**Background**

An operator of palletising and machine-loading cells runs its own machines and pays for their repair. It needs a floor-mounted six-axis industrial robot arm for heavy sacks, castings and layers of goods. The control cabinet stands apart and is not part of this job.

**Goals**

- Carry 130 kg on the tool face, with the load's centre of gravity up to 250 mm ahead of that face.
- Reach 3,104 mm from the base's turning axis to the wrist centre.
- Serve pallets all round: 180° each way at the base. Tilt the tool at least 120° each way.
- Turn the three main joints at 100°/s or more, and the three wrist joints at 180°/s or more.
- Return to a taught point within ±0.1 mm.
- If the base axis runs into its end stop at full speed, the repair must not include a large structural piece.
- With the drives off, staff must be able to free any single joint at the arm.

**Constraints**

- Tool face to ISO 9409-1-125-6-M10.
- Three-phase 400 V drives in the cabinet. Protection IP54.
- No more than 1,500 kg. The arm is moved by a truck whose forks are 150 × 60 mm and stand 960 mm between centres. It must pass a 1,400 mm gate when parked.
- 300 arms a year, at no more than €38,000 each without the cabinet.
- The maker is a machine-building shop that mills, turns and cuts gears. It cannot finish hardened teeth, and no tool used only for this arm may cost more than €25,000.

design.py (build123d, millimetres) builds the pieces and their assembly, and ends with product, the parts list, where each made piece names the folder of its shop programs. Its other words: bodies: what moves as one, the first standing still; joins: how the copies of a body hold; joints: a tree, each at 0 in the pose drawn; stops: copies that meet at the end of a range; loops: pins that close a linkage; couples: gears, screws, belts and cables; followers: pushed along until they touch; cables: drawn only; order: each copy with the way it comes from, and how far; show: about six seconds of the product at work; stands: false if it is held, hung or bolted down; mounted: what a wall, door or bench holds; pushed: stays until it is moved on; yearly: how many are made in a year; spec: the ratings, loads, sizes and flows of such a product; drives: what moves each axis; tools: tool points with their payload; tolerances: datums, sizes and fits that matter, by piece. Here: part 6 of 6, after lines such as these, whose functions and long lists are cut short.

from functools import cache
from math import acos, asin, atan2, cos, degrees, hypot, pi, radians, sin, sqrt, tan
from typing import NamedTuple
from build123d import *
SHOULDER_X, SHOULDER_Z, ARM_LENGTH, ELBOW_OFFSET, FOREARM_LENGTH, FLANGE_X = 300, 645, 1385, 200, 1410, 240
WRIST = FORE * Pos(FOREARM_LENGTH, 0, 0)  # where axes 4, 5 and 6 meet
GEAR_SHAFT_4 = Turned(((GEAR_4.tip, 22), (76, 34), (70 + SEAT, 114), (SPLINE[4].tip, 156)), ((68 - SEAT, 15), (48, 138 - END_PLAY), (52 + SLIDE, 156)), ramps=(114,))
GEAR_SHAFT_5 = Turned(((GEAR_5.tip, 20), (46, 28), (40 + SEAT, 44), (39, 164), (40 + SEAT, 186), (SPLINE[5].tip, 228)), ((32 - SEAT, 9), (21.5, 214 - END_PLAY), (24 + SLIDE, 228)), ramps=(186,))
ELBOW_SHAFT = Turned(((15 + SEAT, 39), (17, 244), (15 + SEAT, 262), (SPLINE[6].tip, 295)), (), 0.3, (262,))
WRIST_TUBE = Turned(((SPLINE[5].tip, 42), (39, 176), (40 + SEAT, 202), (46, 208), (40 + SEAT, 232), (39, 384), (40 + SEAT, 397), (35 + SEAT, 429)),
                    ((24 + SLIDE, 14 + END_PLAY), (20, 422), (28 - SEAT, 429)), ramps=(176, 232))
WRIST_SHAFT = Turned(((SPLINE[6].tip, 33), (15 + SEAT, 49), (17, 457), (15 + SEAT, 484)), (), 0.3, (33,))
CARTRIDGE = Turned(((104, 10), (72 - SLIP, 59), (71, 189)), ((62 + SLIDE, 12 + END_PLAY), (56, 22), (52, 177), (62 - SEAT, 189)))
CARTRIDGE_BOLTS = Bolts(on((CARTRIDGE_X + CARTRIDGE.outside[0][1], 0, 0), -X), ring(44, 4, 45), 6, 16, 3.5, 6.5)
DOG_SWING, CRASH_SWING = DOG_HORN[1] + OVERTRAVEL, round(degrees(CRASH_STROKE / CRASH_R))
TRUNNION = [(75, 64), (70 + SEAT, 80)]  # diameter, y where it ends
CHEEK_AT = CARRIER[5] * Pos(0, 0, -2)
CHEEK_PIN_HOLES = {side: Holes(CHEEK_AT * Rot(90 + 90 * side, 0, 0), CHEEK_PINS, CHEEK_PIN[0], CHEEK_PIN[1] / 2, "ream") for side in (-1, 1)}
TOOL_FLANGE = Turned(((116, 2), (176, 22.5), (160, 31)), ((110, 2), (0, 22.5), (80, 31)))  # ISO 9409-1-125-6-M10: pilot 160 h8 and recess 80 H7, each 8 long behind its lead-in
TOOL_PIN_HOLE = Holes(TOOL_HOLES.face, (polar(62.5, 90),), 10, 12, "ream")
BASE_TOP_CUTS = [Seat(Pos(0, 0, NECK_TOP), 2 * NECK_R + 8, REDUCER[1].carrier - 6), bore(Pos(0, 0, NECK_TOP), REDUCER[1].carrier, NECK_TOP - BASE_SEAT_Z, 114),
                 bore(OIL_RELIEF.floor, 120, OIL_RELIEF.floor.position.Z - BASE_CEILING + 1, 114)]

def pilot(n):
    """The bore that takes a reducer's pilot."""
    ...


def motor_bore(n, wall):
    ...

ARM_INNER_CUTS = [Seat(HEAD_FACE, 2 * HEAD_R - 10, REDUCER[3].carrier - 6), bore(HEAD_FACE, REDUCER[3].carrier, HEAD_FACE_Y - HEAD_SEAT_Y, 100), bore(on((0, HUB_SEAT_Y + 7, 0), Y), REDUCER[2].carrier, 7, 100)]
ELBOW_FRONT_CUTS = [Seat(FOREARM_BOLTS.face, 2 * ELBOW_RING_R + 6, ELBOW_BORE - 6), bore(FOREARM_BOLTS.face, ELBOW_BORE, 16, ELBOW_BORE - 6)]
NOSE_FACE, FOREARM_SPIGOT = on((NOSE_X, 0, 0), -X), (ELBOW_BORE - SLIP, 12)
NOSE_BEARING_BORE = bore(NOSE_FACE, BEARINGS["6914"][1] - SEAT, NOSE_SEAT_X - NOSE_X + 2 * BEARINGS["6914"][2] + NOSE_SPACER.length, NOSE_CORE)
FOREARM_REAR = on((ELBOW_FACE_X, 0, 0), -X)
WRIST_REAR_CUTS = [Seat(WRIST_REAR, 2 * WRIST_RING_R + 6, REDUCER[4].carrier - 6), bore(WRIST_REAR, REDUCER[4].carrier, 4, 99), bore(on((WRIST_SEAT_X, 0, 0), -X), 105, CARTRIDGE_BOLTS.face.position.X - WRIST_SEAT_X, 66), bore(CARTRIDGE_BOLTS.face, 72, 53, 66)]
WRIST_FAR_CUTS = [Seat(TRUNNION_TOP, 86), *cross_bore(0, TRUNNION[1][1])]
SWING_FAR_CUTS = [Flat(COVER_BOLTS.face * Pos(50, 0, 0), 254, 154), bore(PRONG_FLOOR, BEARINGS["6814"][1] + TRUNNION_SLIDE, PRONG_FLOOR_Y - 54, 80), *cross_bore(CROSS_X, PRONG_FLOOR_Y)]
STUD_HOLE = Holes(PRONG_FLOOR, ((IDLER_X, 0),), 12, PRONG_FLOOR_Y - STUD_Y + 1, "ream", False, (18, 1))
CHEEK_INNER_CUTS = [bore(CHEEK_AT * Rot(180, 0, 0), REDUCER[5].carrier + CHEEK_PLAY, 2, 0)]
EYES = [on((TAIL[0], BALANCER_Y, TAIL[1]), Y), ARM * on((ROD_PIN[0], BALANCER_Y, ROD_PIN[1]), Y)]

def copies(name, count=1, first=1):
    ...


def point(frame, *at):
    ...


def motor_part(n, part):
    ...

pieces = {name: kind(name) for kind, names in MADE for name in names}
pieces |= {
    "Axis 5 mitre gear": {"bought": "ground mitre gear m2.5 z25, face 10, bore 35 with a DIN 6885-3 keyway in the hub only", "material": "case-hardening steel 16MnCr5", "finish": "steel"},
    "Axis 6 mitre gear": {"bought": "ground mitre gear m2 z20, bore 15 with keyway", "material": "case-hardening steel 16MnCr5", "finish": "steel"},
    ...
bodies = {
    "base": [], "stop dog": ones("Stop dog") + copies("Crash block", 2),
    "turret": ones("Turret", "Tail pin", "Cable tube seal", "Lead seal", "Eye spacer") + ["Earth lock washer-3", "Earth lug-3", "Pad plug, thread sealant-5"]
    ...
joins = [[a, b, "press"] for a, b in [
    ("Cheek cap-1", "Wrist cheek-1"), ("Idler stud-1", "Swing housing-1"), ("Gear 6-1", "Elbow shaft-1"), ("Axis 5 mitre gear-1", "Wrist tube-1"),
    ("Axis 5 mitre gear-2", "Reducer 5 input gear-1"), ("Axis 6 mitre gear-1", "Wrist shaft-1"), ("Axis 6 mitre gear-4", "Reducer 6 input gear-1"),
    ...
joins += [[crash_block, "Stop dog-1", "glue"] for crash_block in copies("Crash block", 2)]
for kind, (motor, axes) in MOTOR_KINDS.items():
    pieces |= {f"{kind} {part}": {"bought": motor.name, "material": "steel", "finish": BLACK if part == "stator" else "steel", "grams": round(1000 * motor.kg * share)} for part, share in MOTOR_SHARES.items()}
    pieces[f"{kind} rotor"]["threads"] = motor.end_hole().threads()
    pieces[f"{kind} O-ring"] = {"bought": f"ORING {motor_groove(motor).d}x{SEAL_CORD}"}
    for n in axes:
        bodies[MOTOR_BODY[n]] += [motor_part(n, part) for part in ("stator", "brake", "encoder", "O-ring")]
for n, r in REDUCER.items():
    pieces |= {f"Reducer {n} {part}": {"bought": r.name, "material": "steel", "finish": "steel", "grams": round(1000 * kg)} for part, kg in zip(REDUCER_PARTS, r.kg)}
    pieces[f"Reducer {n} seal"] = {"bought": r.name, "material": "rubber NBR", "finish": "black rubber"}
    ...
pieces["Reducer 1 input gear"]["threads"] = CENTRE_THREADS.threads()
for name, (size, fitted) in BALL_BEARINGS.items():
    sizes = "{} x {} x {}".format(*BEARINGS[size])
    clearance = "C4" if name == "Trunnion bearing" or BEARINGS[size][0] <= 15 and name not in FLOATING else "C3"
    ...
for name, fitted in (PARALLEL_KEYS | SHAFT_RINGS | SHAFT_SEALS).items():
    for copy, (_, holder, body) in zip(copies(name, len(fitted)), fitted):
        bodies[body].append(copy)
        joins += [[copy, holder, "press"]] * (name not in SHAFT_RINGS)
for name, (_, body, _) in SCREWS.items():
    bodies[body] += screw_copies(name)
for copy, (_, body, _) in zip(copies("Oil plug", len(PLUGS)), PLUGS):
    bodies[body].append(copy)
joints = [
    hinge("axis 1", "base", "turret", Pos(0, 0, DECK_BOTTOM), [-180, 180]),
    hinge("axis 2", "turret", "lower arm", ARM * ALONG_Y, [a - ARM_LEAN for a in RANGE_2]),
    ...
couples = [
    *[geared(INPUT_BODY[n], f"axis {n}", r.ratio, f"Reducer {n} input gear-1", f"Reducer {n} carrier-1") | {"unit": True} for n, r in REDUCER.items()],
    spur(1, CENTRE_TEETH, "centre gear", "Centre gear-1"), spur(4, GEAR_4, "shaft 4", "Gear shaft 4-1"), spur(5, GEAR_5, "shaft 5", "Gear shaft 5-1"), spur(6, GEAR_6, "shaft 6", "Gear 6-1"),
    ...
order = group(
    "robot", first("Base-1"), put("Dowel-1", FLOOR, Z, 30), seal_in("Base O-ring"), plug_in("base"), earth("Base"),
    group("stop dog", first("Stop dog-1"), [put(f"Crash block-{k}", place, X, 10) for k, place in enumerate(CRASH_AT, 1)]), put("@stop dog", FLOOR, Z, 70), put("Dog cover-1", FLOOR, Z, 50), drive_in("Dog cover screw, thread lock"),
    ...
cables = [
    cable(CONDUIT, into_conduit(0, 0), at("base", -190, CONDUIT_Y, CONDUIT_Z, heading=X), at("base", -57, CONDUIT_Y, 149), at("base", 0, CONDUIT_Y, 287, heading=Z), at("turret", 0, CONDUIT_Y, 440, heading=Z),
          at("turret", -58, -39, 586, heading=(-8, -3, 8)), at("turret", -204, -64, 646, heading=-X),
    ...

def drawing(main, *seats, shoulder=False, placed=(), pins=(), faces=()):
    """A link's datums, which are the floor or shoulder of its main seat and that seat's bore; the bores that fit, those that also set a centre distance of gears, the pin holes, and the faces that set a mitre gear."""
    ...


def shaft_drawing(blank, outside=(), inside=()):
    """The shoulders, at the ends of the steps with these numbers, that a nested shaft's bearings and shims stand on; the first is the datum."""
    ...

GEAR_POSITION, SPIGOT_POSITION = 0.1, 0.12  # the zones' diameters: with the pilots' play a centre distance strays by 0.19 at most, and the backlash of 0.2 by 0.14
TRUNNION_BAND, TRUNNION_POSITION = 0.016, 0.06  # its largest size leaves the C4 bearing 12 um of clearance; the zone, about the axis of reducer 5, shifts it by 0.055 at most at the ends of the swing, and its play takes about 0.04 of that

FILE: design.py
tolerances = {
    "Base": drawing(*BASE_TOP_CUTS[1:3]), "Turret": drawing(pilot(1), pilot(2), motor_bore(2, 8), shoulder=True, placed=[motor_bore(1, 8)]), "Lower arm": drawing(ARM_INNER_CUTS[2], ARM_INNER_CUTS[1]),
    "Elbow housing": drawing(ELBOW_FRONT_CUTS[1], pilot(3), motor_bore(3, 8), shoulder=True, placed=[motor_bore(n, 8) for n in (4, 5, 6)]), "Forearm": drawing(NOSE_BEARING_BORE, pilot(4)),
    "Wrist body": drawing(pilot(5), shoulder=True, placed=[WRIST_REAR_CUTS[1], WRIST_REAR_CUTS[3], WRIST_FAR_CUTS[1]], faces=[(CARTRIDGE_BOLTS.face, 48), (WRIST_FAR_CUTS[1].floor, 15.2)]),
    "Swing housing": drawing(pilot(6), shoulder=True, placed=SWING_FAR_CUTS[1:3], pins=[CHEEK_PIN_HOLES[-1], STUD_HOLE], faces=[(CHEEK_AT, 145), (SWING_FAR_CUTS[2].floor, 15.2)]),
    "Wrist cheek": drawing(*CHEEK_INNER_CUTS, pins=[CHEEK_PIN_HOLES[1]], faces=[(CHEEK_AT, 120)]),
    "Gear shaft 4": shaft_drawing(GEAR_SHAFT_4, inside=(0, 1)), "Gear shaft 5": shaft_drawing(GEAR_SHAFT_5, (1,), (0, 1)), "Elbow shaft": shaft_drawing(ELBOW_SHAFT, (0, 1)),
    "Bearing cartridge": shaft_drawing(CARTRIDGE, (0,), (0, 2)), "Wrist tube": shaft_drawing(WRIST_TUBE, (6, 3), (0, 1)), "Wrist shaft": shaft_drawing(WRIST_SHAFT, (2, 1)),
    "Tool flange": {"general": "ISO 2768-mK", "datums": [[0, -50, TOOL_FLANGE.length], [TOOL_FLANGE.inside[2][0] / 2, 0, TOOL_FLANGE.length - 4]],
                    "features": [{"at": [side[2][0] / 2, 0, TOOL_FLANGE.length - 4], "size": band, "ra": 1.6} for side, band in ((TOOL_FLANGE.inside, "H7"), (TOOL_FLANGE.outside, "h8"))]
                    + [{"at": point(place, TOOL_PIN_HOLE.d / 2, 0, 0), "size": "H7", "position": 0.1} for place in TOOL_PIN_HOLE.places(-TOOL_PIN_HOLE.depth / 2)]},
}
tolerances["Forearm"]["features"].append({"at": point(FOREARM_REAR, FOREARM_SPIGOT[0] / 2, 0, FOREARM_SPIGOT[1] / 2), "size": "js7", "position": SPIGOT_POSITION})  # turned with the nose bore
tolerances["Wrist body"]["features"].append({"at": [TRUNNION[1][0] / 2, TRUNNION[0][1] + 5, 0], "size": [-TRUNNION_BAND, TRUNNION_BAND], "position": TRUNNION_POSITION, "ra": 1.6})  # finished on a plug in the reducer's seat
# At the joint, after the gearing (85%): rated and peak torque in N m, and degrees a second. With 130 kg on the flange and the forearm level:
# axis 2 is worst at 50 to 60 degrees of lean, where the balancer leaves 6450 N m to the drive (6800 with the load 250 out); axis 3 holds 3650 N m (3950).
# The balancer's 38 kN, 215 from the main bearings of reducer 2, and the arm's weight tilt them with up to 8100 N m, and a swing of axis 1 adds to it. Its peak torque is for the stretched arm:
# under every load the controller speeds axis 1 up and slows it by 140 degrees a second squared at most. With the load 250 out the bearings then bear up to 14570 N m (15000 rated); with it on the flange they bear 18100 when the brake falls (30000).
# Axis 1 is capped at 110 degrees a second, so that the crash block and the brake can stop it with the load 250 out.
RATINGS = {1: (3100, 7800, 110), 2: (6900, 14000, 114), 3: (4900, 11000, 125), 4: (700, 2000, 225), 5: (750, 1950, 210), 6: (350, 1000, 300)}
product = {
    "name": "Six-axis industrial robot arm, 130 kg payload",
    "yearly": 300,
    "pieces": pieces, "bodies": bodies, "joins": joins, "joints": joints, "couples": couples, "cables": cables, "order": order, "tolerances": tolerances,
    "loops": [{"between": ["balancer rod", "lower arm"], "at": point(EYES[1], 0, 0, 0), "axis": [0, 1, 0]}],
    "stops": [{"joint": "stop dog", "at": side * DOG_SWING, "between": [crash_block, "Base-1"]} for side, crash_block in zip((1, -1), copies("Crash block", 2))],
    "followers": [{"joint": "stop dog", "between": ["Stop dog-1", "Turret-1"], "pushed": True}],
    "drives": [{"joint": f"axis {n}", "by": [motor_part(n, "stator"), motor_part(n, "rotor")], "rated": rated, "peak": peak, "speed": speed, "brake": True} | ({"with": f"axis {n - 1}"} if n > 4 else {})
               for n, (rated, peak, speed) in RATINGS.items()],  # motor 6 turns with axis 4 too
    "tools": [{"on": "Tool flange-1", "at": point(WRIST, FLANGE_X, 0, 0), "payload_kg": 130}],
    "stands": False, "mounted": ["Base-1"],
    "show": [{"move": {"axis 1": -40, "axis 2": 55, "axis 3": -5, "axis 5": 31}, "seconds": 1.5},
             {"move": {"axis 2": 20, "axis 3": -20, "axis 5": 81, "axis 6": 90}, "seconds": 1},
             {"move": {"axis 1": 145, "axis 4": 90, "axis 5": 45, "axis 6": 0}, "seconds": 1.75},
             {"move": {"axis 2": 60, "axis 3": -30, "axis 4": 0, "axis 5": 51, "axis 6": -180}, "seconds": 1},
             {"move": {f"axis {n}": 0 for n in RATINGS}, "seconds": 1.6}],
    "spec": {"grams": 1245000, "ip": 54, "volts": 400},
}
